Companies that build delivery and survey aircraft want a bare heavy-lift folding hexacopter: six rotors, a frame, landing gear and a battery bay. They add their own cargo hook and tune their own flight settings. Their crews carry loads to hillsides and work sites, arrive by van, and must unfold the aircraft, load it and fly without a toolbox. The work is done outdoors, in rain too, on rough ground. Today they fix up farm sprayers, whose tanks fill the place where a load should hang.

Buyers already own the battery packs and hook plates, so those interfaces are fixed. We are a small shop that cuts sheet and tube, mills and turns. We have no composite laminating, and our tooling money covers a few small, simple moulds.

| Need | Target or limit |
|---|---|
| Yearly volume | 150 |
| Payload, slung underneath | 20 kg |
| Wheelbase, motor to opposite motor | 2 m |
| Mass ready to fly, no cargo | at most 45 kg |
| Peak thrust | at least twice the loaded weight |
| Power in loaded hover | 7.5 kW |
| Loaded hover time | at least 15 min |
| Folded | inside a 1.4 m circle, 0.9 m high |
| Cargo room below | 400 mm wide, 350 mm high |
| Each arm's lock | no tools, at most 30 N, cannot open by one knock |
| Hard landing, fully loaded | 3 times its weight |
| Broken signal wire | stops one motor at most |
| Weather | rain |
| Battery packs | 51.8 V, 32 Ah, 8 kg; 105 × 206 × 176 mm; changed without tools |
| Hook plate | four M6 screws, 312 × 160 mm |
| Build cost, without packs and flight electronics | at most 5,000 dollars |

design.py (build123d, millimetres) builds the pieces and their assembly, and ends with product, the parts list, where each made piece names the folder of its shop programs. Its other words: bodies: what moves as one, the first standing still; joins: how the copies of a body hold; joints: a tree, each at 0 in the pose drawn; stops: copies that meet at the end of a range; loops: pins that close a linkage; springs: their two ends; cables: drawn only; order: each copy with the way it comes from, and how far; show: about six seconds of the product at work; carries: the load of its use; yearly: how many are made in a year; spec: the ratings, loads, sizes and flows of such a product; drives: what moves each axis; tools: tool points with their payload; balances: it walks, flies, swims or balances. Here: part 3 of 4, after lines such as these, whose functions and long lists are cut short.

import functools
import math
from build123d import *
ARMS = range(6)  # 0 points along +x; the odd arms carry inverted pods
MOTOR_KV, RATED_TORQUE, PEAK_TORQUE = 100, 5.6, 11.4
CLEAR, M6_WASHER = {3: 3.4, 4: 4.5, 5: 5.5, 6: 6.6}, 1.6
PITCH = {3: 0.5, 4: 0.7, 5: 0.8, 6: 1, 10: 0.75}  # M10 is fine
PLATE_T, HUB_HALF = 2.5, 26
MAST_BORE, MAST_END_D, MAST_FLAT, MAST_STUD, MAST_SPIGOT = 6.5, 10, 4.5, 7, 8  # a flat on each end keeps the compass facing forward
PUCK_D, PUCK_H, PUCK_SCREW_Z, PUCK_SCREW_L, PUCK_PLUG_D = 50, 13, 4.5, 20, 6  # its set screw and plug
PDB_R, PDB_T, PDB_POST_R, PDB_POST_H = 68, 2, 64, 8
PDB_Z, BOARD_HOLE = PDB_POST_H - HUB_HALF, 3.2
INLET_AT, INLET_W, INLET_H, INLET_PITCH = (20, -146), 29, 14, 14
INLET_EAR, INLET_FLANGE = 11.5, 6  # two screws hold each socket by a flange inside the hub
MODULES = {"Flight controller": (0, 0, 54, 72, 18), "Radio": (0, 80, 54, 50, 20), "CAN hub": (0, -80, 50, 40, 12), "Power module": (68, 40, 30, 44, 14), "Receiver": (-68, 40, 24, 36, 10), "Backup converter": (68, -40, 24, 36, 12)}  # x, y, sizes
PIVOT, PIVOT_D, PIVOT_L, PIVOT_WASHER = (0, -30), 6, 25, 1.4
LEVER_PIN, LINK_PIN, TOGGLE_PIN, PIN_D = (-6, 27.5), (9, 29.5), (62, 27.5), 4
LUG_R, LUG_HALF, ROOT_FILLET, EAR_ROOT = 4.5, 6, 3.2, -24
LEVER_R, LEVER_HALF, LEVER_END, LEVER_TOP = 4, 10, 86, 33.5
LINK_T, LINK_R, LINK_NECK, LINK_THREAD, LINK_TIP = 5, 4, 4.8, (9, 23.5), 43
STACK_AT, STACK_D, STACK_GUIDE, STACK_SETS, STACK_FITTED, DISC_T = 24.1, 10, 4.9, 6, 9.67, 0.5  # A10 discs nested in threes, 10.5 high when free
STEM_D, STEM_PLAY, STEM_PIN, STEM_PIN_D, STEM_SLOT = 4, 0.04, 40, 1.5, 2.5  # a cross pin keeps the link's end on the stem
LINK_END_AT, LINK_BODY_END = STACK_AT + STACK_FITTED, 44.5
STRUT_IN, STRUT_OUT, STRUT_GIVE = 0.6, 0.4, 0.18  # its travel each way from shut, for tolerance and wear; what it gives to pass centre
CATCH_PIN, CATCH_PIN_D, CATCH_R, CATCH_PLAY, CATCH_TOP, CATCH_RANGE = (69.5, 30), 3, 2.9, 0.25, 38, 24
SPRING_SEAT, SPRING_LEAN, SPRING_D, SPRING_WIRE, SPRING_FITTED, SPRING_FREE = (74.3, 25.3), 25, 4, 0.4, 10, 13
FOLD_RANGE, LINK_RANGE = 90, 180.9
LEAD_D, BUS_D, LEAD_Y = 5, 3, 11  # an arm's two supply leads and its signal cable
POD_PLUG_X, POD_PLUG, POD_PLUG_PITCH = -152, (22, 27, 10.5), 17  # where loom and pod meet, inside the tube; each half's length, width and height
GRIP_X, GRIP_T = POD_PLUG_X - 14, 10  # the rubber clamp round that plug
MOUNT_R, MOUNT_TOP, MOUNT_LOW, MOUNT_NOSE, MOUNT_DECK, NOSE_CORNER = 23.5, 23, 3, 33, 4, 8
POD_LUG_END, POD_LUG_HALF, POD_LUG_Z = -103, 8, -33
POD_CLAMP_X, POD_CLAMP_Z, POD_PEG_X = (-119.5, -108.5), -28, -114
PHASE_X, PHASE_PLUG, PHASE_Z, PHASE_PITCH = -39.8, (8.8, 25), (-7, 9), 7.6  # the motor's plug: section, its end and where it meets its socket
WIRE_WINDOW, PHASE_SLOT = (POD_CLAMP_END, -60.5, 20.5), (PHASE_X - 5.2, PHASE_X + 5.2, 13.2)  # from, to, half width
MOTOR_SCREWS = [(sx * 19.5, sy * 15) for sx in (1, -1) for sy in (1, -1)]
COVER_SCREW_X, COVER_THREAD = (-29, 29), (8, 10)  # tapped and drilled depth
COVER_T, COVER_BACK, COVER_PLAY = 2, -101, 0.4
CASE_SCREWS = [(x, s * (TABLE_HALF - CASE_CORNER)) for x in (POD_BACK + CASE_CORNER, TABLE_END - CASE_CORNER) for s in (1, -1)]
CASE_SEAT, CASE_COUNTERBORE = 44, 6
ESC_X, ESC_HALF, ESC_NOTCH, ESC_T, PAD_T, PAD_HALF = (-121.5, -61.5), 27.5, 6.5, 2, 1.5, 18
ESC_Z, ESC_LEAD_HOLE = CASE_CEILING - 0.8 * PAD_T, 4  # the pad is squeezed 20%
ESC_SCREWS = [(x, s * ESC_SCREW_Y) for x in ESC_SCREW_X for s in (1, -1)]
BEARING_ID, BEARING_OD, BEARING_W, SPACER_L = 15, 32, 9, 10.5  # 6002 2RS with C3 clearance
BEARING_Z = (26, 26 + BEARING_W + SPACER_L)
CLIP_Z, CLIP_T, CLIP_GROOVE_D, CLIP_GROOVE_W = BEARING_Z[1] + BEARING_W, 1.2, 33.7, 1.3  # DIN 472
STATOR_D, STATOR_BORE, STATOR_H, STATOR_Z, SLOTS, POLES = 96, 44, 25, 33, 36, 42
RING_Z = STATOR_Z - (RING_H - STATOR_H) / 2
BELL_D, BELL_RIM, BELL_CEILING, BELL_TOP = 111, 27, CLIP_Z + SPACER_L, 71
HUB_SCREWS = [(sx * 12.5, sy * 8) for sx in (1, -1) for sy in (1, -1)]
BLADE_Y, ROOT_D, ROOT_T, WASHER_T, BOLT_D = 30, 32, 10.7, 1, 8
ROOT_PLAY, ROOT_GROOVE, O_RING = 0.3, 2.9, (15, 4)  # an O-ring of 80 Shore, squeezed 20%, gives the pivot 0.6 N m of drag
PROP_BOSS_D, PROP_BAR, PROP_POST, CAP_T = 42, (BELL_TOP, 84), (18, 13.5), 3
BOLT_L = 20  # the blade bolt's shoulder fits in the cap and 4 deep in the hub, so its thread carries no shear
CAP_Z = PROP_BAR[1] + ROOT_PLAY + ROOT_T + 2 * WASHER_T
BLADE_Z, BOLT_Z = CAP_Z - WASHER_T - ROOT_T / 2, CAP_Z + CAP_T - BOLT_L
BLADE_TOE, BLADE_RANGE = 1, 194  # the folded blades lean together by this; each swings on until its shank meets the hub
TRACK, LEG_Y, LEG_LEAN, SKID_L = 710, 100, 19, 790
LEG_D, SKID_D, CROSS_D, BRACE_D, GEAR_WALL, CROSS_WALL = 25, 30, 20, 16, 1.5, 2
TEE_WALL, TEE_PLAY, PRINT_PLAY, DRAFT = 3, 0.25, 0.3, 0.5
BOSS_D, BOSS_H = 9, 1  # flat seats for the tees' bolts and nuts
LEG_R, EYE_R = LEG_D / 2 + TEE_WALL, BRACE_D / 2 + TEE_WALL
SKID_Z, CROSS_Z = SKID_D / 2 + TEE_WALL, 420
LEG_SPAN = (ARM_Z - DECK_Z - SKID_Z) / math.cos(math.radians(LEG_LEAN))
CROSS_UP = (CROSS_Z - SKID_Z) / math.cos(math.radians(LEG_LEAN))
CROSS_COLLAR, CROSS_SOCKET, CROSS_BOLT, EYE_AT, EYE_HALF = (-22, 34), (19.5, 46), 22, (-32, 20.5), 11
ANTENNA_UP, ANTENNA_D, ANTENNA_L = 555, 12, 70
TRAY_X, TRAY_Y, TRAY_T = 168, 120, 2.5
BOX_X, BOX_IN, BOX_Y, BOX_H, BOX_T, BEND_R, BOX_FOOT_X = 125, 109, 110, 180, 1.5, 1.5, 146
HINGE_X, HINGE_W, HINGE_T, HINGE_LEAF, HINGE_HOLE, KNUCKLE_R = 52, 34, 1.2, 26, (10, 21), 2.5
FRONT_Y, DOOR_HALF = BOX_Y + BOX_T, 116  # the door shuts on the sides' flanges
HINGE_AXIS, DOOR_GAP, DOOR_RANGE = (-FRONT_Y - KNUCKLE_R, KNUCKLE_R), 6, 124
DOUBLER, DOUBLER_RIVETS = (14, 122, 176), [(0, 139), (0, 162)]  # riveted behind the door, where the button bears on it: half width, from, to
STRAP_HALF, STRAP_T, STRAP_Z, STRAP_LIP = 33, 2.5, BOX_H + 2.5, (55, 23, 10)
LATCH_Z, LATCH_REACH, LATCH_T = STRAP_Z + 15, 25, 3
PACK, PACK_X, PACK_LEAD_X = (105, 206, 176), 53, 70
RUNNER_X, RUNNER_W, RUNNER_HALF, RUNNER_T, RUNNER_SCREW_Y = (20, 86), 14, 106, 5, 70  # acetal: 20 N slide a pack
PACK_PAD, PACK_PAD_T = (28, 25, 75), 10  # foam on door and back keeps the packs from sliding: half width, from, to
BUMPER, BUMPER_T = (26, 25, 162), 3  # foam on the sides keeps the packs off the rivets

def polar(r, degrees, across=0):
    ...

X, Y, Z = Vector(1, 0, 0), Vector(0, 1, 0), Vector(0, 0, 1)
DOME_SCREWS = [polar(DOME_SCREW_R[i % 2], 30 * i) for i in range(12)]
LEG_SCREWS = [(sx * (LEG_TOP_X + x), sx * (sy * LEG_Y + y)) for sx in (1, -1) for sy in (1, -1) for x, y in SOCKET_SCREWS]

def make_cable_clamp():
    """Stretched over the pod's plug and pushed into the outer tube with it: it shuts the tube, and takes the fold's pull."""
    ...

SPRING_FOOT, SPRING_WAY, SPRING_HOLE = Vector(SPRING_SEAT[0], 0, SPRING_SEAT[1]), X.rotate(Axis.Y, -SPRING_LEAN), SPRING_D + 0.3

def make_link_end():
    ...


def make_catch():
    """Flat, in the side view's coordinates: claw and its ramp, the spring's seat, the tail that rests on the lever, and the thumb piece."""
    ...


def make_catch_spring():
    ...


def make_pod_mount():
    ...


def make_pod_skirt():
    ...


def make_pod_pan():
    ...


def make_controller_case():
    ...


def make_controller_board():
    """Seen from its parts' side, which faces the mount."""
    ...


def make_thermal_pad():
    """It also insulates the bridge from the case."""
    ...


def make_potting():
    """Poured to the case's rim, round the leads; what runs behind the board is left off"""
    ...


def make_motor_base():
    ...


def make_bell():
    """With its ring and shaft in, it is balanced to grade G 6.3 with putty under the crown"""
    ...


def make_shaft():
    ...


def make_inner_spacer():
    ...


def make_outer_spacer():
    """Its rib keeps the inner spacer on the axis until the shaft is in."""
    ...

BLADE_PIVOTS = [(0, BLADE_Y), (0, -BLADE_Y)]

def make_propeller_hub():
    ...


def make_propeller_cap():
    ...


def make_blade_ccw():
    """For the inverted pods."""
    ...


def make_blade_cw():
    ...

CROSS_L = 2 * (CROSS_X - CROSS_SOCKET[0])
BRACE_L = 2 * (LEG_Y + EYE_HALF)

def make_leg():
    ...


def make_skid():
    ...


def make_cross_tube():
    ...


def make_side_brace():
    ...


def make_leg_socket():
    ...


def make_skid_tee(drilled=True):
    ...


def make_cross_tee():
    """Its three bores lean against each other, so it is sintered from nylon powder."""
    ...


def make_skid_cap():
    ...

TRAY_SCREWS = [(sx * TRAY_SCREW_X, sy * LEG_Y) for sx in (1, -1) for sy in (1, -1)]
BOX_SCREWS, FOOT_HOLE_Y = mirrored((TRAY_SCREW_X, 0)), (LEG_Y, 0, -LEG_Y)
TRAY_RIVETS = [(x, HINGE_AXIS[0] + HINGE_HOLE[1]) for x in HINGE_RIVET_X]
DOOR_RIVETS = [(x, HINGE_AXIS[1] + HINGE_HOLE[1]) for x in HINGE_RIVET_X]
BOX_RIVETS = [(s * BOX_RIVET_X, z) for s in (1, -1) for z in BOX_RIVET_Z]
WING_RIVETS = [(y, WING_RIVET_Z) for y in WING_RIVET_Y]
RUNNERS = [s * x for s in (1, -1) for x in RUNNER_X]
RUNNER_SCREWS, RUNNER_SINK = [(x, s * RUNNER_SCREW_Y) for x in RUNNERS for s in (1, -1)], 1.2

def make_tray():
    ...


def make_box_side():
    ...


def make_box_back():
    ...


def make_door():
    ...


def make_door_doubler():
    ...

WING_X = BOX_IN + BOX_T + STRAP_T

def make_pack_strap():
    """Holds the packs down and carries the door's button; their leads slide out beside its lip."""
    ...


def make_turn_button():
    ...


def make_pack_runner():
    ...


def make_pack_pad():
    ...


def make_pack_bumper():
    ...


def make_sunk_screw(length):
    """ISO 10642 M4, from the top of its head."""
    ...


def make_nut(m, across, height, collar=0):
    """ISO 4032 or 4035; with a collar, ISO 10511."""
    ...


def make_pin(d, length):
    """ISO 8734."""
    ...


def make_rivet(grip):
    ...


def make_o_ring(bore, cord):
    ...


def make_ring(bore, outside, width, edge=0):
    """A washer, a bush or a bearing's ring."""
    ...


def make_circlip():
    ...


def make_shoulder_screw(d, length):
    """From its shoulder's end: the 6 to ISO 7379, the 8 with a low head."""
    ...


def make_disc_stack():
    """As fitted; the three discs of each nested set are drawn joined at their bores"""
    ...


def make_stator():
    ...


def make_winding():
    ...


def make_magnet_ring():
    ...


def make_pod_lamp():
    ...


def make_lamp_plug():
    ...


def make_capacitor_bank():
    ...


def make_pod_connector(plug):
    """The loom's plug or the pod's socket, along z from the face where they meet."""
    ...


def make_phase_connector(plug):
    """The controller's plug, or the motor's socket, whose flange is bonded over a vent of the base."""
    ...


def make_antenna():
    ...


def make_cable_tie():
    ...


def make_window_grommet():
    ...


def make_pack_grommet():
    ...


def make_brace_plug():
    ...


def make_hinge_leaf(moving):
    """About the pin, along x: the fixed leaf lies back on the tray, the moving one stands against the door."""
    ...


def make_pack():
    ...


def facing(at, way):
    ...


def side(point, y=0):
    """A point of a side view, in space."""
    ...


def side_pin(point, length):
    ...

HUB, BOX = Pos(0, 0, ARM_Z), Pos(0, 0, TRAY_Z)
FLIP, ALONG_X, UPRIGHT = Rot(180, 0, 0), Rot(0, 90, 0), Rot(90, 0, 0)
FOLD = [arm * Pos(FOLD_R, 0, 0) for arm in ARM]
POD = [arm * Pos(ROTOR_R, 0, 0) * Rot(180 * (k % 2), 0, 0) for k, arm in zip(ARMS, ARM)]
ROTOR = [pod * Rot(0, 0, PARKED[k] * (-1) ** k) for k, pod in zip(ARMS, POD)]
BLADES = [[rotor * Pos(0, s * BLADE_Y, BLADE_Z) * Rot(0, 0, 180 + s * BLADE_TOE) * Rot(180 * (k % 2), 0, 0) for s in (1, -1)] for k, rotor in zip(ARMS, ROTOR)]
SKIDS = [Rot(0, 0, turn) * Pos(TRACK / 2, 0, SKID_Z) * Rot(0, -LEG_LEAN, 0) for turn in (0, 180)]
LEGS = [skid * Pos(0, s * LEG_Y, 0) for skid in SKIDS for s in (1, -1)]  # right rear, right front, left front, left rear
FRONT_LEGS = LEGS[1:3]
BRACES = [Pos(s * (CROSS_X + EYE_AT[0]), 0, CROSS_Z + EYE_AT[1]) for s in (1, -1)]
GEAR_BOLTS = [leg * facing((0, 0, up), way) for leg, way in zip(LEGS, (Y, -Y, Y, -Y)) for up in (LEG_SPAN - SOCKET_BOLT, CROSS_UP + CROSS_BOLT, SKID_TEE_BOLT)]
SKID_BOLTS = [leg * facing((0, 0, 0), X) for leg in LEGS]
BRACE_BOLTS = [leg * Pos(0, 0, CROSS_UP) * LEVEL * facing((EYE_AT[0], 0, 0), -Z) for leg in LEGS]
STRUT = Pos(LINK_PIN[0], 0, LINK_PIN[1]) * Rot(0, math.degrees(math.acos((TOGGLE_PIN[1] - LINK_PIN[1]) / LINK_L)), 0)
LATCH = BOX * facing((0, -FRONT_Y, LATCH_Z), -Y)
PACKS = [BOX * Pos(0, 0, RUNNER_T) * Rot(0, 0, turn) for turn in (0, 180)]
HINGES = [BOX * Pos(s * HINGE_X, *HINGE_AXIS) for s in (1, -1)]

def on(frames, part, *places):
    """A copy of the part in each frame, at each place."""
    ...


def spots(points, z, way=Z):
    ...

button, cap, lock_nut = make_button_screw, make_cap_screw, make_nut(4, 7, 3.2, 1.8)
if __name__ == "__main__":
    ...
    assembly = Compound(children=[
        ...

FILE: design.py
        *on(FOLD, make_nut(6, 10, 3), *[STRUT * Pos(0, 0, STACK_AT - M6_WASHER - 3 * i) for i in (2, 1)]),  # Link nut
        *on(FOLD, make_ring(6.4, 12, M6_WASHER), STRUT * Pos(0, 0, STACK_AT - M6_WASHER)),  # Link washer
        *on(FOLD, make_disc_stack(), STRUT * Pos(0, 0, STACK_AT)),  # Disc spring stack
        *on(FOLD, make_link_end(), STRUT),  # Link end
        *on(FOLD, make_pin(STEM_PIN_D, 8), STRUT * side_pin((0, STEM_PIN), 8)),  # Stem pin
        *on(FOLD, make_pin(PIN_D, 2 * LEVER_HALF), side_pin(LEVER_PIN, 2 * LEVER_HALF), side_pin(TOGGLE_PIN, 2 * LEVER_HALF)),  # Lever pin
        *on(FOLD, make_pin(PIN_D, 2 * LUG_HALF), side_pin(LINK_PIN, 2 * LUG_HALF)),  # Link pin
        *on(FOLD, make_catch(), Pos(0, LINK_T / 2, 0) * UPRIGHT),  # Catch
        *on(FOLD, make_pin(CATCH_PIN_D, 2 * LEVER_HALF), side_pin(CATCH_PIN, 2 * LEVER_HALF)),  # Catch pin
        *on(FOLD, make_catch_spring(), facing(SPRING_FOOT, SPRING_WAY)),  # Catch spring
        *on(POD, make_cable_clamp(), Pos(GRIP_X, 0, 0) * Location(Plane.YZ)),  # Cable clamp
        *on(POD, make_pod_connector(True), Pos(POD_PLUG_X, 0, 0) * Location(Plane.YZ)),  # Pod plug
        *on(POD, make_pod_connector(False), Pos(POD_PLUG_X, 0, 0) * Location(Plane.YZ)),  # Pod socket
        *on(POD, make_pod_mount()),  # Pod mount
        *on(POD, make_window_grommet()),  # Window grommet
        *on(POD, cap(4, 16), *[facing((x, POD_LUG_HALF, POD_CLAMP_Z), Y) for x in POD_CLAMP_X]),  # Pod clamp screw
        *on(POD, button(3, 6), facing((POD_PEG_X, MOUNT_R, 0), Y)),  # Pod peg
        *on(POD, make_pod_skirt()),  # Pod skirt
        *on(POD, make_pod_pan()),  # Pod pan
        *on(POD, button(3, 8), *[facing((x, 0, MOUNT_LOW - COVER_T), -Z) for x in COVER_SCREW_X]),  # Pan screw
        *on(POD, make_pod_lamp()),  # Pod lamp
        *on(POD, make_lamp_plug()),  # Lamp plug
        *on(POD, make_controller_case()),  # Controller case
        *on(POD, cap(3, 25), *spots(CASE_SCREWS, CASE_SEAT)),  # Case screw
        *on(POD, make_thermal_pad(), Pos(0, 0, ESC_Z)),  # Thermal pad
        *on(POD, make_controller_board(), Pos(0, 0, ESC_Z) * FLIP),  # Controller board
        *on(POD, button(3, 6), *spots(ESC_SCREWS, ESC_Z - ESC_T, -Z)),  # Controller screw
        *on(POD, make_capacitor_bank()),  # Capacitor bank
        *on(POD, make_potting()),  # Potting
        *on(POD, make_phase_connector(True), Pos(PHASE_X, 0, 0)),  # Phase plug
        *on(POD, make_phase_connector(False), Pos(PHASE_X, 0, 0)),  # Phase socket
        *on(POD, make_motor_base()),  # Motor base
        *on(POD, cap(4, 12), *spots(MOTOR_SCREWS, MOUNT_TOP - MOUNT_DECK, -Z)),  # Motor screw
        *on(POD, make_stator(), Pos(0, 0, STATOR_Z)),  # Stator
        *on(POD, make_winding(), Pos(0, 0, STATOR_Z)),  # Winding
        *on(POD, make_ring(21, BEARING_OD, BEARING_W, 0.3), *[Pos(0, 0, z) for z in BEARING_Z]),  # Bearing outer ring
        *on(POD, make_outer_spacer(), Pos(0, 0, BEARING_Z[0] + BEARING_W)),  # Outer spacer
        *on(POD, make_circlip(), Pos(0, 0, CLIP_Z)),  # Circlip
        *on(ROTOR, make_ring(BEARING_ID, 20.4, BEARING_W), *[Pos(0, 0, z) for z in BEARING_Z]),  # Bearing inner ring
        *on(ROTOR, make_inner_spacer(), *[Pos(0, 0, z + BEARING_W) for z in BEARING_Z]),  # Inner spacer
        *on(ROTOR, make_shaft()),  # Shaft
        *on(ROTOR, make_ring(6.4, 18, 1.6), Pos(0, 0, BEARING_Z[0] - 1.6)),  # End washer
        *on(ROTOR, button(6, 12), facing((0, 0, BEARING_Z[0] - 1.6), -Z)),  # End screw
        *on(ROTOR, make_bell()),  # Bell
        *on(ROTOR, make_magnet_ring(), Pos(0, 0, RING_Z)),  # Magnet ring
        *on(ROTOR, make_propeller_hub()),  # Propeller hub
        *on(ROTOR, make_propeller_cap(), Pos(0, 0, CAP_Z)),  # Propeller cap
        *on(ROTOR, button(4, 35), *spots(HUB_SCREWS, CAP_Z + CAP_T)),  # Hub screw
        *on(ROTOR, make_shoulder_screw(BOLT_D, BOLT_L), *spots(BLADE_PIVOTS, BOLT_Z)),  # Blade bolt
        *on(ROTOR, make_ring(BOLT_D + 0.2, 29, WASHER_T), *spots(BLADE_PIVOTS, PROP_BAR[1]), *spots(BLADE_PIVOTS, CAP_Z - WASHER_T)),  # Blade washer
        *on(ROTOR, make_o_ring(*O_RING), *spots(BLADE_PIVOTS, PROP_BAR[1] + WASHER_T + (ROOT_PLAY + ROOT_GROOVE) / 2)),  # Drag ring
        *on(sum(BLADES[0::2], []), make_blade_cw()),  # Blade CW
        *on(sum(BLADES[1::2], []), make_blade_ccw()),  # Blade CCW
        *on(LEGS, make_leg_socket(), Pos(0, 0, LEG_SPAN)),  # Leg socket
        *on([HUB], button(4, 10), *spots(LEG_SCREWS, -HUB_HALF)),  # Socket screw
        *on(LEGS, make_leg(), Pos(0, 0, SKID_Z)),  # Leg
        *on(LEGS, make_cross_tee(), Pos(0, 0, CROSS_UP)),  # Cross tee
        *on(LEGS, make_skid_tee()),  # Skid tee
        *on([Pos(-CROSS_L / 2, s * LEG_Y, CROSS_Z) for s in (1, -1)], make_cross_tube(), ALONG_X),  # Cross tube
        *on(BRACES, make_side_brace(), Pos(0, BRACE_L / 2, 0) * UPRIGHT * Rot(0, 0, 90)),  # Side brace
        *on(BRACES, make_brace_plug(), *[facing(way * BRACE_L / 2, way) for way in (Y, -Y)]),  # Brace plug
        *on(SKIDS, make_skid(), Pos(0, SKID_L / 2, 0) * UPRIGHT),  # Skid
        *on(SKIDS, make_skid_cap(), *[facing(way * SKID_L / 2, way) for way in (Y, -Y)]),  # Skid cap
        *on(GEAR_BOLTS, button(4, 40), Pos(0, 0, LEG_R + BOSS_H)),  # Leg bolt

        *on(GEAR_BOLTS, lock_nut, FLIP * Pos(0, 0, LEG_R + BOSS_H)),  # Leg nut
        *on(SKID_BOLTS, button(4, 45), Pos(0, 0, SKID_Z + BOSS_H)),  # Skid bolt
        *on(SKID_BOLTS, lock_nut, FLIP * Pos(0, 0, SKID_Z + BOSS_H)),  # Skid nut
        *on(BRACE_BOLTS, cap(4, 50), Pos(0, 0, CROSS_D / 2 + TEE_WALL - 0.5)),  # Brace bolt
        *on(BRACE_BOLTS, lock_nut, FLIP * Pos(0, 0, EYE_AT[1] + EYE_R)),  # Brace nut
        *on(FRONT_LEGS, make_antenna(), Pos((LEG_D + ANTENNA_D) / 2, 0, ANTENNA_UP)),  # Antenna
        *on(FRONT_LEGS, make_cable_tie(), Pos(0, 0, ANTENNA_UP + 30)),  # Cable tie
        BOX * Pos(0, 0, -TRAY_T) * make_tray(),  # Tray-1
        *on([BOX, BOX * Rot(0, 0, 180)], make_box_side()),  # Box side
        *on([BOX], button(4, 30), *spots(TRAY_SCREWS, BOX_T)),  # Tray bolt
        *on([BOX], button(4, 10), *spots(BOX_SCREWS, BOX_T)),  # Box screw
        *on([BOX], lock_nut, *spots(TRAY_SCREWS, -TRAY_T - CROSS_D, -Z), *spots(BOX_SCREWS, -TRAY_T, -Z)),  # Tray nut
        BOX * Pos(0, BOX_Y + BOX_T, 0) * UPRIGHT * make_box_back(),  # Box back-1
        BOX * make_pack_strap(),  # Pack strap-1
        *on([BOX], make_rivet(2 * BOX_T), *[facing((x, BOX_Y + BOX_T, z), Y) for x, z in BOX_RIVETS]),  # Box rivet
        *on([BOX], make_rivet(BOX_T + STRAP_T), *[facing((s * WING_X, y, z), s * X) for s in (1, -1) for y, z in WING_RIVETS]),  # Strap rivet
        BOX * Pos(0, -BOX_Y, 0) * UPRIGHT * make_door(),  # Door-1
        BOX * Pos(0, BOX_T - BOX_Y, 0) * UPRIGHT * make_door_doubler(),  # Door doubler-1
        *on([BOX], make_rivet(2 * BOX_T), *[facing(side(point, -FRONT_Y), -Y) for point in DOUBLER_RIVETS]),  # Doubler rivet
        *on(HINGES, make_hinge_leaf(False)),  # Fixed leaf
        *on(HINGES, make_hinge_leaf(True)),  # Door leaf
        *on([BOX], make_rivet(HINGE_T + TRAY_T), *spots(TRAY_RIVETS, HINGE_T)),  # Tray rivet
        *on([BOX], make_rivet(HINGE_T + BOX_T), *[facing((x, -FRONT_Y - HINGE_T, z), -Y) for x, z in DOOR_RIVETS]),  # Door rivet
        BOX * Pos(0, -FRONT_Y, LATCH_Z) * UPRIGHT * make_turn_button(),  # Turn button-1
        LATCH * Pos(0, 0, LATCH_T) * make_ring(4.3, 9, 0.5),  # Wave washer-1
        LATCH * Pos(0, 0, LATCH_T + 0.5) * button(4, 12),  # Button screw-1
        LATCH * FLIP * Pos(0, 0, STRAP_T) * lock_nut,  # Button nut-1
        *on([BOX], make_pack_runner(), *[Pos(x, 0, 0) for x in RUNNERS]),  # Pack runner
        *on([BOX], make_sunk_screw(16), *spots(RUNNER_SCREWS, RUNNER_T - RUNNER_SINK)),  # Runner screw
        *on([BOX], lock_nut, *spots(RUNNER_SCREWS, -TRAY_T, -Z)),  # Runner nut
        *on([BOX], make_pack_pad(), Pos(0, PACK_PAD_T - BOX_Y, 0) * UPRIGHT, Pos(0, BOX_Y, 0) * UPRIGHT),  # Pack pad
        *on([BOX, BOX * Rot(0, 0, 180)], make_pack_bumper(), Location(Plane.YZ.offset(BOX_IN - BUMPER_T))),  # Pack bumper
        *on(PACKS, make_pack(), Pos(PACK_X, 0, 0)),  # Battery pack
        *on(PACKS, make_pack_grommet(), *[Pos(PACK_LEAD_X + s * INLET_PITCH / 2, 0, PACK[2]) for s in (1, -1)]),  # Pack grommet
    ])


# ---- The product
def of(piece, i=0, each=1):
    """The copies of a piece on the i-th arm or leg, which has so many of them."""
    return [f"{piece}-{i * each + n + 1}" for n in range(each)]


def spot(frame, *point):
    return [round(v, 3) for v in (frame * Pos(*point)).position]


def aim(frame, way):
    return [round(v, 5) for v in (frame * Pos(Vector(way).normalized())).position - frame.position]


def put(copies, way, travel, frame=Location()):
    return {"put": [copies] if isinstance(copies, str) else copies, "from": aim(frame, way), "travel": travel}


def moved(copies, frame, *moves):
    """Comes in by straight moves, listed from its place outward."""
    return {"put": [copies] if isinstance(copies, str) else copies, "path": [[round(v * move.length, 3) for v in aim(frame, move)] for move in moves]}


def group(name, first, *steps):
    return {"group": name, "steps": [{"put": first}, *steps]}


def hinge(name, base, moves, frame, at, axis, **more):
    return {"name": name, "type": "hinge", "on": base, "moves": moves, "at": spot(frame, *at), "axis": aim(frame, axis), **more}


def made(material, finish, *names):
    return {name: {"folder": name.lower().replace(" ", "_"), "material": material, "finish": finish} for name in names}


def unit(bought, material, finish, grams, *threads, **more):
    """A thread's ends are points, or heights on the axis."""
    point = lambda end: list(end) if isinstance(end, tuple) else [0, 0, end]
    listed = [{"male": male, "d": d, "pitch": PITCH[d], "from": point(start), "to": point(end)} for male, d, start, end in threads]
    return {"bought": bought, "material": material, "finish": finish, "grams": grams, **({"threads": listed} if listed else {}), **more}


MOTOR = "frameless outrunner motor 9625, 100 KV, 52 V 120 A, 36 slots 42 poles"
BLACK, ANODISED = "#1b1c1f paint", "#202125 anodised"
pieces = {
    **made("aluminium 7075-T6", BLACK, "Lower plate", "Upper plate"),
    **made("aluminium 5052-H32", BLACK, "Side wall", "Front wall", "Deck cover", "Tray", "Box side", "Box back", "Door", "Door doubler", "Pack strap", "Turn button"),
    **made("aluminium 6061-T6", "#2b2e33 paint", "Inner tube", "Outer tube", "Leg", "Skid", "Cross tube", "Side brace"),
    **made("aluminium 6061-T6", ANODISED, "Root saddle", "Lever", "Pod mount", "Controller case", "Motor base", "Bell", "Propeller hub", "Propeller cap", "Leg socket", "Mast"),
    **made("aluminium 7075-T6", ANODISED, "Inner sleeve", "Outer sleeve", "Link end", "Catch"),
    **made("aluminium 6061-T6", "aluminium", "Inner spacer", "Outer spacer"),
    **made("steel C45", "zinc steel", "Link"),
    **made("stainless steel 304", "stainless steel", "Catch spring"),
    **made("stainless steel 303", "stainless steel", "Shaft"),
    **made("ASA", "#2c323b plastic", "Dome"),
    **made("PA6-GF30", "#1e1f23 plastic", "Pod skirt", "Pod pan", "Skid tee"),
    **made("PA12", "#1e1f23 plastic", "Cross tee"),
    **made("acetal (POM)", "black plastic", "Pack runner"),
    **made("rubber EPDM", "black rubber", "Skid cap", "Cable clamp"),
    **made("foam", "black rubber", "Gasket", "Pack pad", "Pack bumper"),
    **made("silicone", "grey rubber", "Thermal pad"),
    **made("FR4", "green", "Distribution board", "Controller board"),
    **{name: {"bought": standard, "finish": "blackened steel"} for standard, names in {
        "ISO7380 M3x6": ["Board screw", "Dome screw", "Pod peg", "Controller screw"], "ISO7380 M3x8": ["Post screw", "Pan screw", "Inlet screw"], "ISO7380 M3x10": ["Cover screw"],
        "ISO4026 M3x20": ["Receiver screw"], "ISO10642 M4x16": ["Runner screw"], "ISO7040 M5": ["Pivot nut"], "ISO7089 M6": ["Link washer"],
        "ISO7380 M4x10": ["Socket screw", "Box screw"], "ISO7380 M4x12": ["Button screw"], "ISO7380 M4x30": ["Tray bolt"], "ISO7380 M4x35": ["Hub screw"], "ISO7380 M4x40": ["Root bolt", "Leg bolt"],
        "ISO7380 M4x45": ["Skid bolt"], "ISO4762 M4x50": ["Brace bolt"], "ISO7380 M6x10": ["Root peg"], "ISO7380 M6x12": ["End screw"], "ISO4762 M3x25": ["Case screw"],
        "ISO4762 M4x12": ["Sleeve screw", "Motor screw"], "ISO4762 M4x16": ["Pod clamp screw"], "ISO10511 M4": ["Leg nut", "Skid nut", "Brace nut", "Tray nut", "Runner nut", "Button nut"]}.items() for name in names},
    **{name: {"bought": standard} for name, standard in {
        "Link nut": "ISO4035 M6", "Whip nut": "ISO4035 M5", "Wave washer": "DIN137 M4", "Drag ring": "ORING 15x4",
        "Dome standoff": "STANDOFF M3x6",  # the hardened stainless kind, which clinches in 7075; its flush head is left off
        "Box rivet": "RIVET 3x3", "Doubler rivet": "RIVET 3x3", "Strap rivet": "RIVET 3x4", "Tray rivet": "RIVET 3x3.7", "Door rivet": "RIVET 3x2.7", "Status lamp": "LED 5",
        "Bearing inner ring": "BEARING 6002", "Bearing outer ring": "BEARING 6002"}.items()},
    **{name: unit(f"hardened dowel pin {d} m6 x {length}, stainless steel, ISO 8734", "hardened stainless steel", "ground steel", grams) for name, d, length, grams in (
        ("Lever pin", PIN_D, 2 * LEVER_HALF, 2), ("Link pin", PIN_D, 2 * LUG_HALF, 1.2), ("Catch pin", CATCH_PIN_D, 2 * LEVER_HALF, 1.1))},
    "Stem pin": unit("spring pin ISO 8752 1.5 x 8", "stainless spring steel", "stainless steel", 0.1),
    "Disc spring stack": unit("stack of 18 disc springs DIN 2093 A10, 10 x 5.2 x 0.5, nested in threes, 10.5 mm free, 750 N at 9.67 mm", "stainless spring steel", "stainless steel", 4, flexible=True),
    "Pivot bolt": unit("shoulder screw 6 x 25, M5, ISO 7379, 12.9", "alloy steel 12.9", "blackened steel", 9.2, (True, 5, -2.4, -9.5)),
    "Pivot spring washer": unit("conical spring washer DIN 6796 M5, 11 x 5.3 x 1.2", "spring steel", "blackened spring steel", 0.7),  # drawn flat, at its height as set
    "Mast nut": unit("thin panel nut M10 x 0.75, 12 across flats, 2 thick", "brass", "nickel", 0.9, (False, MAST_END_D, 0, 2)),
    "Sleeve rivet": unit("black blind rivet 3.2 x 8, ISO 15977, with its mandrel", "aluminium AlMg3.5", "black anodised aluminium", 0.4, set=True),
    "Spacer post": unit("hexagon standoff M3 x 52, female-female, aluminium", "aluminium", "red anodised aluminium", 3.5, (False, 3, 0, 8), (False, 3, 2 * HUB_HALF, 2 * HUB_HALF - 8)),
    "Board post": unit("hexagon pillar M3 x 8, tapped through, 5.5 across flats, brass", "brass", "brass", 1.4, (False, 3, 0, PDB_POST_H / 2), (False, 3, PDB_POST_H, PDB_POST_H / 2)),
    "Pivot bush": unit("flanged bronze bush, bore 6, 8 outside, flange 12 x 1, 6 long", "phosphor bronze", "bronze", 1.7),
    "Circlip": unit("bore circlip DIN 472 32 x 1.2, groove 33.7 x 1.3", "spring steel", "blackened spring steel", 2.3, flexible=True),
    "End washer": unit("large or penny washer ISO7093 M6, 18 x 1.6, zinc steel", "steel", "zinc steel", 2.8),
    "Blade bolt": unit("low-head shoulder screw 8 f9 x 20, M6 x 9 with a locking patch, head 13 x 3, 10.9", "alloy steel 10.9", "blackened steel", 12.4, (True, 6, -1.5, -9)),
    **{f"Blade {hand}": unit(f"carbon blade for a 40 x 13 inch folding propeller, {hand}, 4200 r/min, one of a matched pair", "carbon fibre and epoxy on a foam core", "#454c59 plastic", 97) for hand in ("CW", "CCW")},
    "Blade washer": unit("ptfe washer 8.2 x 29 x 1", "ptfe", "black plastic", 1.3),
    "Stator": unit(MOTOR, "laminated silicon steel", "steel", 540),
    "Winding": unit(MOTOR, "copper, varnished", "copper", 285),
    "Magnet ring": unit(MOTOR, "steel ring with neodymium magnets", "nickel", 295),
    "Capacitor bank": unit("capacitor bank 560 uF 80 V, 30 A ripple, 60 A for 30 s, with solder legs", "polymer capacitors in resin", "black plastic", 35),
    "Potting": unit("two-part silicone potting compound", "silicone", "grey rubber", 50),
    **{f"Pod {half}": unit(f"sealed cable {half}, 2 poles of 90 A and 4 signal pins, keyed, IP67", "PA6 and gilded brass", "black plastic", 12) for half in ("plug", "socket")},
    **{f"Phase {half}": unit(f"sealed motor {half}, 3 poles of 60 A, 120 A for 30 s, keyed", "PA6 and gilded brass", "black plastic", 9) for half in ("plug", "socket")},
    "Lamp plug": unit("sealed cable plug, 2 poles of 2 A, keyed", "PA6 and tinned brass", "black plastic", 0.8),
    "Receiver plug": unit("round cable plug, 4 poles of 1 A, keyed", "PA6 and gilded brass", "black plastic", 0.7),
    "Pod lamp": unit("sealed LED position lamp 12 V 1 W", "PC", "#4a3524 plastic", 10),
    "Arm socket": unit("XT90 board socket, 90 A, keyed", "PA6 and gilded brass", "yellow plastic", 8),
    "Arm plug": unit("XT90 cable plug, 90 A, keyed", "PA6 and gilded brass", "yellow plastic", 8),
    "Battery socket": unit("QS8 anti-spark panel socket, 180 A, 300 A peak, keyed", "PA6 and gilded copper", "black plastic", 22,
                           *[(False, 3, (0, s * INLET_EAR, PLATE_T), (0, s * INLET_EAR, PLATE_T + INLET_FLANGE)) for s in (1, -1)]),
    "Battery plug": unit("QS8 anti-spark cable plug, 180 A, 300 A peak, keyed", "PA6 and gilded copper", "#7a1a1e plastic", 25),
    "Battery pack": unit("lithium battery pack 14S 51.8 V 32 Ah 10 C with protection board, fuse and thermistor", "lithium pouch cells in a plastic case", "#8f9aa8 plastic", 8000),
    "Flight controller": unit("flight controller 5 V 3 W with two supply inputs, two inertial units, barometer and 8 throttle outputs", "aluminium case", "dark grey paint", 90),
    "Radio": unit("data link radio 12 V 6 W with fan", "aluminium case", "black paint", 95),
    "CAN hub": unit("CAN hub, 12 ports, 5 V", "plastic case", "black plastic", 35),
    "Power module": unit("power module 60 V in, 12 V 5 A and 5 V 3 A out, fused, with battery monitor", "aluminium case", "black paint", 45),
    "Receiver": unit("radio control receiver 5 V 0.5 W with a kill channel", "plastic case", "black plastic", 15),
    "Backup converter": unit("converter 60 V in, 5 V 3 A out, fused", "aluminium case", "black paint", 30),
    "Satellite receiver": unit("GNSS receiver with compass, 5 V, socket in its keyed foot", "ABS, with an aluminium foot", "#f4f4f0 plastic", 35,
                               (False, 3, (0, -MAST_FLAT - PUCK_SCREW_L, PUCK_SCREW_Z), (0, -MAST_FLAT, PUCK_SCREW_Z))),
    "Whip aerial": unit("whip aerial 433 MHz, M5 stud", "stainless wire, sheathed", "black plastic", 8, (True, 5, 0, 6)),
    "Antenna": unit("stub antenna 2.4 GHz", "plastic case", "black plastic", 14),
    "Cable tie": unit("cable tie 4.8 x 200, nylon, 220 N", "PA6", "black plastic", 0.8, flexible=True),
    "Grommet": unit("rubber grommet for an 8 mm hole, 8 x 5, 2.5 mm panel", "rubber", "black rubber", 0.4, flexible=True),
    **{name: unit("edge grommet strip, nylon, cut to length", "PA6", "black plastic", 0.3, flexible=True) for name in ("Window grommet", "Deck grommet")},  # without its lips
    "Pack grommet": unit("rubber lead grommet for a 7 mm cable", "rubber", "black rubber", 0.5),
    "Brace plug": unit("ribbed plug for 16 x 1.5 tube", "LDPE", "black plastic", 0.6),
    **{name: unit("butt hinge 34 x 52, stainless", "stainless steel", "stainless steel", 9) for name in ("Fixed leaf", "Door leaf")},
}


def arm_copies(k):
    """Gives the copies of a piece on arm k."""
    each = {"Root saddle": 2, "Root bolt": 4, "Root peg": 2, "Sleeve screw": 2, "Sleeve rivet": 4, "Pivot bush": 2, "Lever pin": 2, "Link nut": 2, "Pod clamp screw": 2, "Pan screw": 2, "Case screw": 4,
            "Controller screw": 4, "Motor screw": 4, "Bearing outer ring": 2, "Bearing inner ring": 2, "Inner spacer": 2, "Hub screw": 4, "Blade bolt": 2, "Blade washer": 4, "Drag ring": 2}
    blades = of(("Blade CW", "Blade CCW")[k % 2], k // 2, 2)
    return lambda *names: [c for name in names for c in (blades if name == "Blade" else of(name, k, each.get(name, 1)))]


door_copies = ["Door-1", "Door doubler-1", "Pack pad-1", *of("Door leaf", 0, 2), *of("Door rivet", 0, 4), *of("Doubler rivet", 0, 2)]
bodies = {"frame": ["Lower plate-1"], "door": door_copies, "turn button": ["Turn button-1"]}
joins, joints, loops, stops, springs, drives, root_order, pod_order, propeller_order = ([] for _ in range(9))
for k in ARMS:
    c, n, fold, pod = arm_copies(k), k + 1, FOLD[k], POD[k]
    strut = fold * STRUT
    pair = lambda a, b, how: [[x, y, how] for x in c(a) for y in c(b)]
    saddles, pins, blades, washers, rings, spacers = c("Root saddle"), c("Lever pin"), c("Blade"), c("Blade washer"), c("Drag ring"), c("Inner spacer")
    outer_rings, inner_rings, bushes, nuts, rivets, screws = c("Bearing outer ring"), c("Bearing inner ring"), c("Pivot bush"), c("Link nut"), c("Sleeve rivet"), c("Sleeve screw")
    bodies |= {
        f"outer arm {n}": c("Outer sleeve", "Outer tube", "Pivot bush", "Link pin", "Cable clamp", "Pod plug", "Pod socket", "Pod mount", "Window grommet", "Pod clamp screw", "Pod peg", "Pod skirt", "Pod pan", "Pan screw",
                            "Pod lamp", "Lamp plug", "Controller case", "Case screw", "Thermal pad", "Controller board", "Controller screw", "Capacitor bank", "Potting", "Phase plug", "Phase socket",
                            "Motor base", "Motor screw", "Stator", "Winding", "Bearing outer ring", "Outer spacer", "Circlip") + screws[1:] + rivets[2:],
        f"lever {n}": c("Lever", "Lever pin", "Catch pin", "Catch spring"), f"catch {n}": c("Catch"), f"link {n}": c("Link", "Link nut", "Link washer", "Stem pin", "Disc spring stack"), f"link end {n}": c("Link end"),
        f"rotor {n}": c("Bell", "Magnet ring", "Shaft", "Bearing inner ring", "Inner spacer", "End washer", "End screw", "Propeller hub", "Propeller cap", "Hub screw", "Blade bolt", "Blade washer"),
        f"blade {n}a": [blades[0], rings[0]], f"blade {n}b": [blades[1], rings[1]]}
    joins += [*pair("Root saddle", "Inner tube", "clamp"), *pair("Inner sleeve", "Inner tube", "clamp"), *pair("Outer sleeve", "Outer tube", "clamp"), *pair("Pod mount", "Outer tube", "clamp"),
              *pair("Pivot bush", "Outer sleeve", "press"), *pair("Lever pin", "Lever", "press"), *pair("Catch pin", "Lever", "press"), *pair("Link pin", "Outer sleeve", "press"), *pair("Stem pin", "Link", "press"),
              *pair("Stator", "Motor base", "glue"), *pair("Phase socket", "Motor base", "glue"), *pair("Magnet ring", "Bell", "glue"), *pair("Shaft", "Bell", "press"),
              *pair("Bearing outer ring", "Motor base", "press"), *pair("Circlip", "Motor base", "snap"), [*c("Arm socket"), "Distribution board-1", "solder"], *pair("Capacitor bank", "Controller board", "solder"),
              *pair("Cable clamp", "Outer tube", "press"), *pair("Cable clamp", "Pod plug", "press"), *pair("Window grommet", "Pod mount", "glue"), [*c("Deck grommet"), "Deck cover-1", "glue"],
              *pair("Potting", "Controller case", "glue"), *pair("Thermal pad", "Controller case", "glue")]  # the pad clings by its own tack until the board squeezes it
    for plug, socket in (("Arm plug", "Arm socket"), ("Pod plug", "Pod socket"), ("Phase plug", "Phase socket"), ("Lamp plug", "Pod lamp")):
        joins += pair(plug, socket, "press")  # its contacts' springs hold it, and a hand pulls it
    unlocked, drag = {f"catch {n}": CATCH_RANGE, f"strut {n}": STRUT_GIVE}, [bushes[0], *c("Inner sleeve")]  # once it is unlocked, the pivot's drag holds the whole linkage
    joints += [hinge(f"fold {n}", "frame", f"outer arm {n}", fold, side(PIVOT), Y, range=[0, FOLD_RANGE], after=unlocked, holds_by=drag),
               hinge(f"lever {n}", "frame", f"lever {n}", fold, side(LEVER_PIN), -Y, holds_by=c("Catch", "Outer sleeve")),
               hinge(f"catch {n}", f"lever {n}", f"catch {n}", fold, side(CATCH_PIN), -Y, range=[0, CATCH_RANGE]),
               hinge(f"latch {n}", f"outer arm {n}", f"link {n}", fold, side(LINK_PIN), -Y, range=[0, LINK_RANGE], after=unlocked, holds_by=drag),
               {**hinge(f"strut {n}", f"link {n}", f"link end {n}", strut, (0, 0, LINK_END_AT), -Z, range=[-STRUT_OUT, STRUT_IN], after={f"catch {n}": CATCH_RANGE, f"latch {n}": 90}), "type": "slide"},
               hinge(f"rotor {n}", f"outer arm {n}", f"rotor {n}", pod, (0, 0, BELL_TOP), -Z),
               *[hinge(f"blade {n}{tag}", f"rotor {n}", f"blade {n}{tag}", ROTOR[k], (*pivot, BLADE_Z), -Z * s, range=[0, BLADE_RANGE], holds_by=[washer, ring])
                 for tag, s, pivot, washer, ring in zip("ab", (1, -1), BLADE_PIVOTS, washers, rings)]]
    loops.append({"between": [f"lever {n}", f"link end {n}"], "at": spot(fold, *side(TOGGLE_PIN)), "axis": aim(fold, Y)})
    stops += [{"joint": f"latch {n}", "at": 0, "between": c("Link end", "Outer sleeve")}, {"joint": f"fold {n}", "at": FOLD_RANGE, "between": c("Outer sleeve", "Inner sleeve")},
              {"joint": f"catch {n}", "at": 0, "between": c("Catch", "Lever")}]
    springs += [{"copy": c("Disc spring stack")[0], "from": [f"link {n}", spot(strut, 0, 0, STACK_AT)], "to": [f"link end {n}", spot(strut, 0, 0, LINK_END_AT)]},
                {"copy": c("Catch spring")[0], "from": [f"catch {n}", spot(fold, *SPRING_FOOT)], "to": [f"lever {n}", spot(fold, *SPRING_FOOT + SPRING_WAY * SPRING_FITTED)]}]
    drives.append({"joint": f"rotor {n}", "by": c("Stator", "Magnet ring"), "rated": RATED_TORQUE, "peak": PEAK_TORQUE, "speed": 20400, "brake": False})
    link = group(f"link {n}", c("Link"), *[put(copy, Z, 30, strut) for copy in (*nuts, *c("Link washer", "Disc spring stack", "Link end"))], put(c("Stem pin"), Y, 12, strut))
    lever = group(f"lever {n}", c("Lever"), put(c("Catch spring"), -SPRING_WAY, 15, fold), moved(c("Catch"), fold, -6 * X, 15 * Z), put(c("Catch pin"), Y, 25, fold))
    stub = group(f"stub {n}", c("Outer sleeve"), put(bushes[0], Y, 30, fold), put(bushes[1], -Y, 30, fold), link, put(f"@link {n}", Z, 20, fold), put(c("Link pin"), Y, 30, fold), put(c("Inner sleeve"), -X, 20, fold),
                 put(c("Pivot bolt"), Y, 45, fold), put(c("Pivot spring washer"), -Y, 15, fold), put(c("Pivot nut"), -Y, 15, fold), lever, moved(f"@lever {n}", fold, 2.2 * X, 20 * Z), put(pins, Y, 35, fold),
                 put(c("Inner tube"), -X, 60, fold), put(screws[0], Y, 30, fold), put(rivets[0], Y, 12, fold), put(rivets[1], -Y, 12, fold))
    root_order += [put(saddles[0], Z, 60), put(c("Root peg")[0], -Z, 15), stub, put(f"@stub {n}", Z, 120), put(saddles[1], Z, 60), put(c("Root bolt")[:2], -Z, 50)]
    bearing = lambda i: put([outer_rings[i], inner_rings[i]], Z, 40, pod)
    motor = group(f"motor {n}", c("Motor base"), put(c("Phase socket"), Z, 30, pod), put(c("Stator", "Winding"), Z, 40, pod), bearing(0), put(c("Outer spacer"), Z, 40, pod), put(spacers[0], Z, 40, pod), bearing(1),
                  put(c("Circlip"), Z, 20, pod), put(spacers[1], Z, 20, pod), group(f"bell {n}", c("Bell"), put(c("Magnet ring"), -Z, 40, pod), put(c("Shaft"), Z, 50, pod)), put(f"@bell {n}", Z, 50, pod),
                  put(c("End washer"), -Z, 15, pod), put(c("End screw"), -Z, 20, pod))
    controller = group(f"controller {n}", c("Controller case"), put(c("Thermal pad"), -Z, 30, pod), group(f"bridge {n}", c("Controller board"), put(c("Capacitor bank"), -Z, 10, pod)), put(f"@bridge {n}", -Z, 30, pod),
                       put(c("Controller screw"), -Z, 30, pod), {"put": c("Potting"), "in_place": "poured"})
    drive_pod = group(f"pod {n}", c("Pod mount"), put(c("Window grommet"), Z, 10, pod), motor, put(f"@motor {n}", Z, 25, pod), put(c("Motor screw"), -Z, 40, pod), controller, put(f"@controller {n}", Z, 60, pod),
                      put(c("Case screw"), Z, 40, pod), put(c("Phase plug"), -Z, 20, pod), group(f"skirt {n}", c("Pod skirt"), put(c("Pod lamp"), -Z, 30, pod)), put(f"@skirt {n}", -Z, 70, pod),
                      put(c("Lamp plug"), -X, 6, pod), put(c("Pod pan"), -Z, 50, pod), put(c("Pan screw"), -Z, 50, pod))
    # The loom is fed in from the hub, its plug meets the pod's socket beyond the tube's end, and the two are pushed back in.
    pod_order += [put(c("Outer tube"), X, 70, fold), put(screws[1], Y, 30, fold), put(rivets[2], Y, 12, fold), put(rivets[3], -Y, 12, fold), moved(c("Arm plug"), fold, 12 * X, 60 * Z),
                  group(f"loom {n}", c("Pod plug"), put(c("Cable clamp"), X, 30, pod), put(c("Pod socket"), X, 15, pod)), put(f"@loom {n}", X, 110, pod),
                  drive_pod, put(f"@pod {n}", X, 60, pod), put(c("Pod peg"), Y, 20, pod), put(c("Pod clamp screw"), Y, 40, pod)]
    propeller_order += [group(f"propeller {n}", c("Propeller hub"), put(washers[:2], Z, 20, pod), put(rings, Z, 20, pod), put(blades, Z, 30, pod), put(washers[2:], Z, 20, pod),
                              put(c("Propeller cap"), Z, 20, pod), put(c("Blade bolt"), Z, 35, pod)), put(f"@propeller {n}", Z, 20, pod), put(c("Hub screw"), Z, 40, pod)]

# Screws in tapped metal and plain nuts take medium thread locker, pressed pins a retaining compound, and the latch's eyes grease; none has a join of its own
joins += [[copy, "Upper plate-1", "press"] for copy in of("Dome standoff", 0, len(DOME_SCREWS))]
joins += [[f"{small}-{i + 1}", f"{large}-{i // 2 + 1}", how] for i in range(4)
          for small, large, how in (("Skid cap", "Skid", "press"), ("Brace plug", "Side brace", "press"), ("Pack grommet", "Battery pack", "glue"))]  # a pack comes with its grommets
joins += [[f"{name}-1", "Deck cover-1", "glue"] for name in MODULES]  # on pads of damping foam tape
joins += [["Status lamp-1", "Front wall-1", "glue"], ["Pack pad-1", "Door-1", "glue"], ["Pack pad-2", "Box back-1", "glue"], ["Receiver plug-1", "Satellite receiver-1", "press"]]
for i in (1, 2):
    joins += [[f"Grommet-{i}", "Lower plate-1", "snap"], [f"Battery plug-{i}", f"Battery socket-{i}", "press"],  # its contacts' springs hold it, and a hand pulls it
              [f"Cable tie-{i}", f"Leg-{i + 1}", "tie"], [f"Cable tie-{i}", f"Antenna-{i}", "tie"], [f"Pack bumper-{i}", f"Box side-{i}", "glue"],
              *[[f"Battery pack-{i}", runner, "rests"] for runner in of("Pack runner", i - 1, 2)]]
joints += [{"name": "turn button", "type": "hinge", "on": "frame", "moves": "turn button", "at": spot(LATCH, 0, 0, 0), "axis": [0, 1, 0], "holds_by": ["Wave washer-1", "Turn button-1"]},
           {"name": "door", "type": "hinge", "on": "frame", "moves": "door", "at": spot(HINGES[0], 0, 0, 0), "axis": [1, 0, 0], "range": [0, DOOR_RANGE], "after": {"turn button": 180},
            "holds_by": ["Turn button-1", "Door-1"]}]
stops.append({"joint": "door", "at": 0, "between": ["Door-1", "Box side-1"]})


def bolted(bolt, nut, i, frame):
    return [put(f"{bolt}-{i + 1}", Z, 55, frame), put(f"{nut}-{i + 1}", -Z, 12, frame)]


def skid_order(i):
    skid, tees, caps = SKIDS[i], of("Skid tee", i, 2), of("Skid cap", i, 2)
    steps = [put(copies[j], way, travel, skid) for copies, travel in ((tees, 330), (caps, 20)) for j, way in enumerate((Y, -Y))]
    steps += [step for j in (2 * i, 2 * i + 1) for step in bolted("Skid bolt", "Skid nut", j, SKID_BOLTS[j])]
    return [group(f"skid {i + 1}", of("Skid", i), *steps), put(f"@skid {i + 1}", -Z, 50, skid)]


board_screws, tray_nuts = of("Board screw", 0, 12), of("Tray nut", 0, 6)
# The hub is closed on the six short inner arms and stood on its gear; only then does it take the outer arms and their pods.
order = [
    {"put": ["Lower plate-1"]}, put(of("Leg socket", 0, 4), -Z, 20), put(of("Socket screw", 0, 12), Z, 20), put(of("Spacer post", 0, 6), Z, 20), put(of("Post screw", 0, 6), -Z, 15),
    put(of("Battery socket", 0, 2), Z, 20), put(of("Inlet screw", 0, 4), -Z, 15), put(of("Grommet", 0, 2), -Z, 10), put(of("Whip aerial", 0, 2), -Z, 70), put(of("Whip nut", 0, 2), Z, 15),
    put(of("Board post", 0, 6), Z, 15), put(board_screws[:6], -Z, 15),
    group("board", ["Distribution board-1"], put(of("Arm socket", 0, len(ARMS)), Z, 15)), put("@board", Z, 70), put(board_screws[6:], Z, 15),
    *root_order,
    put(of("Side wall", 0, 5), Z, 60), group("front wall", ["Front wall-1"], put("Status lamp-1", Y, 15)), put("@front wall", Z, 60),
    group("deck", ["Upper plate-1"], put(of("Dome standoff", 0, len(DOME_SCREWS)), -Z, 10), put("Mast-1", Z, 15), put("Mast nut-1", -Z, 12)), put("@deck", Z, 30),
    put([bolt for k in ARMS for bolt in of("Root bolt", k, 4)[2:] + of("Root peg", k, 2)[1:]], Z, 50),
    put(of("Leg", 0, 2), -Z, 50, SKIDS[0]),
    group("cradle", of("Side brace"), put("Cross tee-1", Y, 30), put("Cross tee-2", -Y, 30), put(of("Cross tube", 0, 2), -X, 35),
          group("left tees", of("Side brace", 1), put("Cross tee-3", -Y, 30), put("Cross tee-4", Y, 30)), put("@left tees", -X, 35),
          *[step for i in range(4) for step in bolted("Brace bolt", "Brace nut", i, BRACE_BOLTS[i])], *[put(of("Brace plug", 0, 4)[i::2], way, 12) for i, way in enumerate((Y, -Y))]),
    put("@cradle", -Z, 460, SKIDS[0]), put(of("Leg", 1, 2), -Z, 700, SKIDS[1]), *skid_order(0), *skid_order(1),
    *[step for i, place in enumerate(GEAR_BOLTS) for step in bolted("Leg bolt", "Leg nut", i, place)],
    *[step for i, leg in enumerate(FRONT_LEGS) for step in (put(of("Antenna", i), X, 20, leg), {"put": of("Cable tie", i), "in_place": "tied"})],
    *pod_order,
    group("avionics", ["Deck cover-1"], put(of("Deck grommet", 0, len(ARMS)), Z, 10), put([f"{name}-1" for name in MODULES], Z, 20)), put("@avionics", Z, 30), put(of("Cover screw", 0, 6), Z, 15),
    put("Gasket-1", Z, 50), put("Dome-1", Z, 60), put(of("Dome screw", 0, len(DOME_SCREWS)), Z, 15),
    group("compass", ["Satellite receiver-1"], put("Receiver plug-1", -Z, 15)), put("@compass", Z, 20), put("Receiver screw-1", -Y, 25),
    group("tray", ["Tray-1"], put(of("Pack runner", 0, 4), Z, 10), put(of("Runner screw", 0, 8), Z, 20), put(of("Runner nut", 0, 8), -Z, 12),
          group("door", ["Door-1"], *[put([f"Fixed leaf-{i}", f"Door leaf-{i}"], -Y, 40) for i in (1, 2)], put(of("Door rivet", 0, 4), -Y, 10), put("Door doubler-1", Y, 10), put(of("Doubler rivet", 0, 2), -Y, 10),
                put("Pack pad-1", Y, 15)), put("@door", Z, 10), put(of("Tray rivet", 0, 4), Z, 10)),
    group("box", ["Box back-1"], put(of("Box side", 0, 2), -Y, 20), put(of("Box rivet", 0, 6), Y, 10), put("Pack pad-2", -Y, 15), put("Pack bumper-1", -X, 10), put("Pack bumper-2", X, 10)),
    group("battery bay", ["@tray"], put("@box", Z, 220), put(of("Box screw", 0, 2), Z, 15), put(tray_nuts[4:], -Z, 10), put(of("Battery pack", 0, 2), Z, 200), put(of("Pack grommet", 0, 4), Z, 10),
          put("Pack strap-1", Z, 40), *[put(of("Strap rivet", i, 2), way, 10) for i, way in enumerate((X, -X))],
          put("Turn button-1", -Y, 10), put("Wave washer-1", -Y, 10), put("Button screw-1", -Y, 15), put("Button nut-1", Y, 12)),
    moved("@battery bay", BOX, 13 * Z, -280 * Y), put(of("Tray bolt", 0, 4), Z, 35), put(tray_nuts[:4], -Z, 10),
    *propeller_order, put(of("Battery plug", 0, 2), -Z, 12)]


def lead(d, colour, *runs):
    """A cable through runs of (body, frame, (point, direction), ...)."""
    return {"d": d, "finish": f"{colour} rubber", "through": [[body, spot(frame, *at), aim(frame, way)] for body, frame, *stations in runs for at, way in stations]}


def cores(d, body, frame, *stations):
    """A red and a black core, side by side."""
    beside = lambda way: Vector(way).cross(Vector(0.02, 0.01, 1)).normalized() * d * 0.55
    return [lead(d, colour, (body, frame, *[(Vector(at) + beside(way) * s, way) for at, way in stations])) for s, colour in ((1, "red"), (-1, "black"))]


def twist(start, end, turn, quarters):
    """One wire of a loose twist in a tube. Two turns in the inner tube and 2.5 or 3 in the outer give 113 or 136 mm of slack, and the fold takes about 40."""
    r, step = LEAD_Y, (end - start) / quarters
    return [((start + i * step, *polar(r, turn + 90 * i)), (step, *polar(r * math.pi / 2, turn + 90 * i + 90))) for i in range(quarters + 1)]


# Rails and what they feed:
#   51.8 V from two 14S packs, 174 A in loaded hover: 6 AWG leads, anti-spark plugs, distribution board.
#   51.8 V to each arm, 29 A in hover and 90 A for seconds: 100 A fuse, XT90 plug, two 10 AWG leads, pod plug, controller board with its capacitor bank.
#   To each winding 59 A at the rated torque and 119 A at the peak: three 12 AWG phase leads and their plug. The motors have no brake or encoder: the controller finds the rotor by its currents and voltages.
#   12 V 0.5 A on each controller board, stepped down from the arm's supply: gate drivers, the 3.3 V converter, and the pod's lamp by its own lead and plug.
#   3.3 V 0.1 A on each controller board, stepped down from its 12 V: processor, current amplifiers, CAN transceiver.
#   12 V 5 A and 5 V 3 A from the power module: radio with its fan; flight controller, CAN hub, receiver, satellite receiver, status lamp.
#   5 V 3 A from the backup converter, which has its own socket on the board: the flight controller's second supply input.
#   Each arm's signal cable carries that motor's own throttle pulse, the CAN bus at 250 kbit/s as a second way and for telemetry, and their return. No one wire stops more than one motor.
#   The leads between the modules on the deck have four to eight cores with their signals, and are drawn as one or two
#   Stop: when the radio is lost, the flight controller flies home and lands. Only the pilot's guarded kill switch makes it shut the six bridges; pulling the two battery plugs cuts everything.
cables, board_top, esc_face = [], PDB_Z + PDB_T, ESC_Z - ESC_T
plug_back, socket_back, window_x, under = POD_PLUG_X - POD_PLUG[0], POD_PLUG_X + POD_PLUG[0], sum(WIRE_WINDOW[:2]) / 2, MOUNT_TOP - MOUNT_DECK
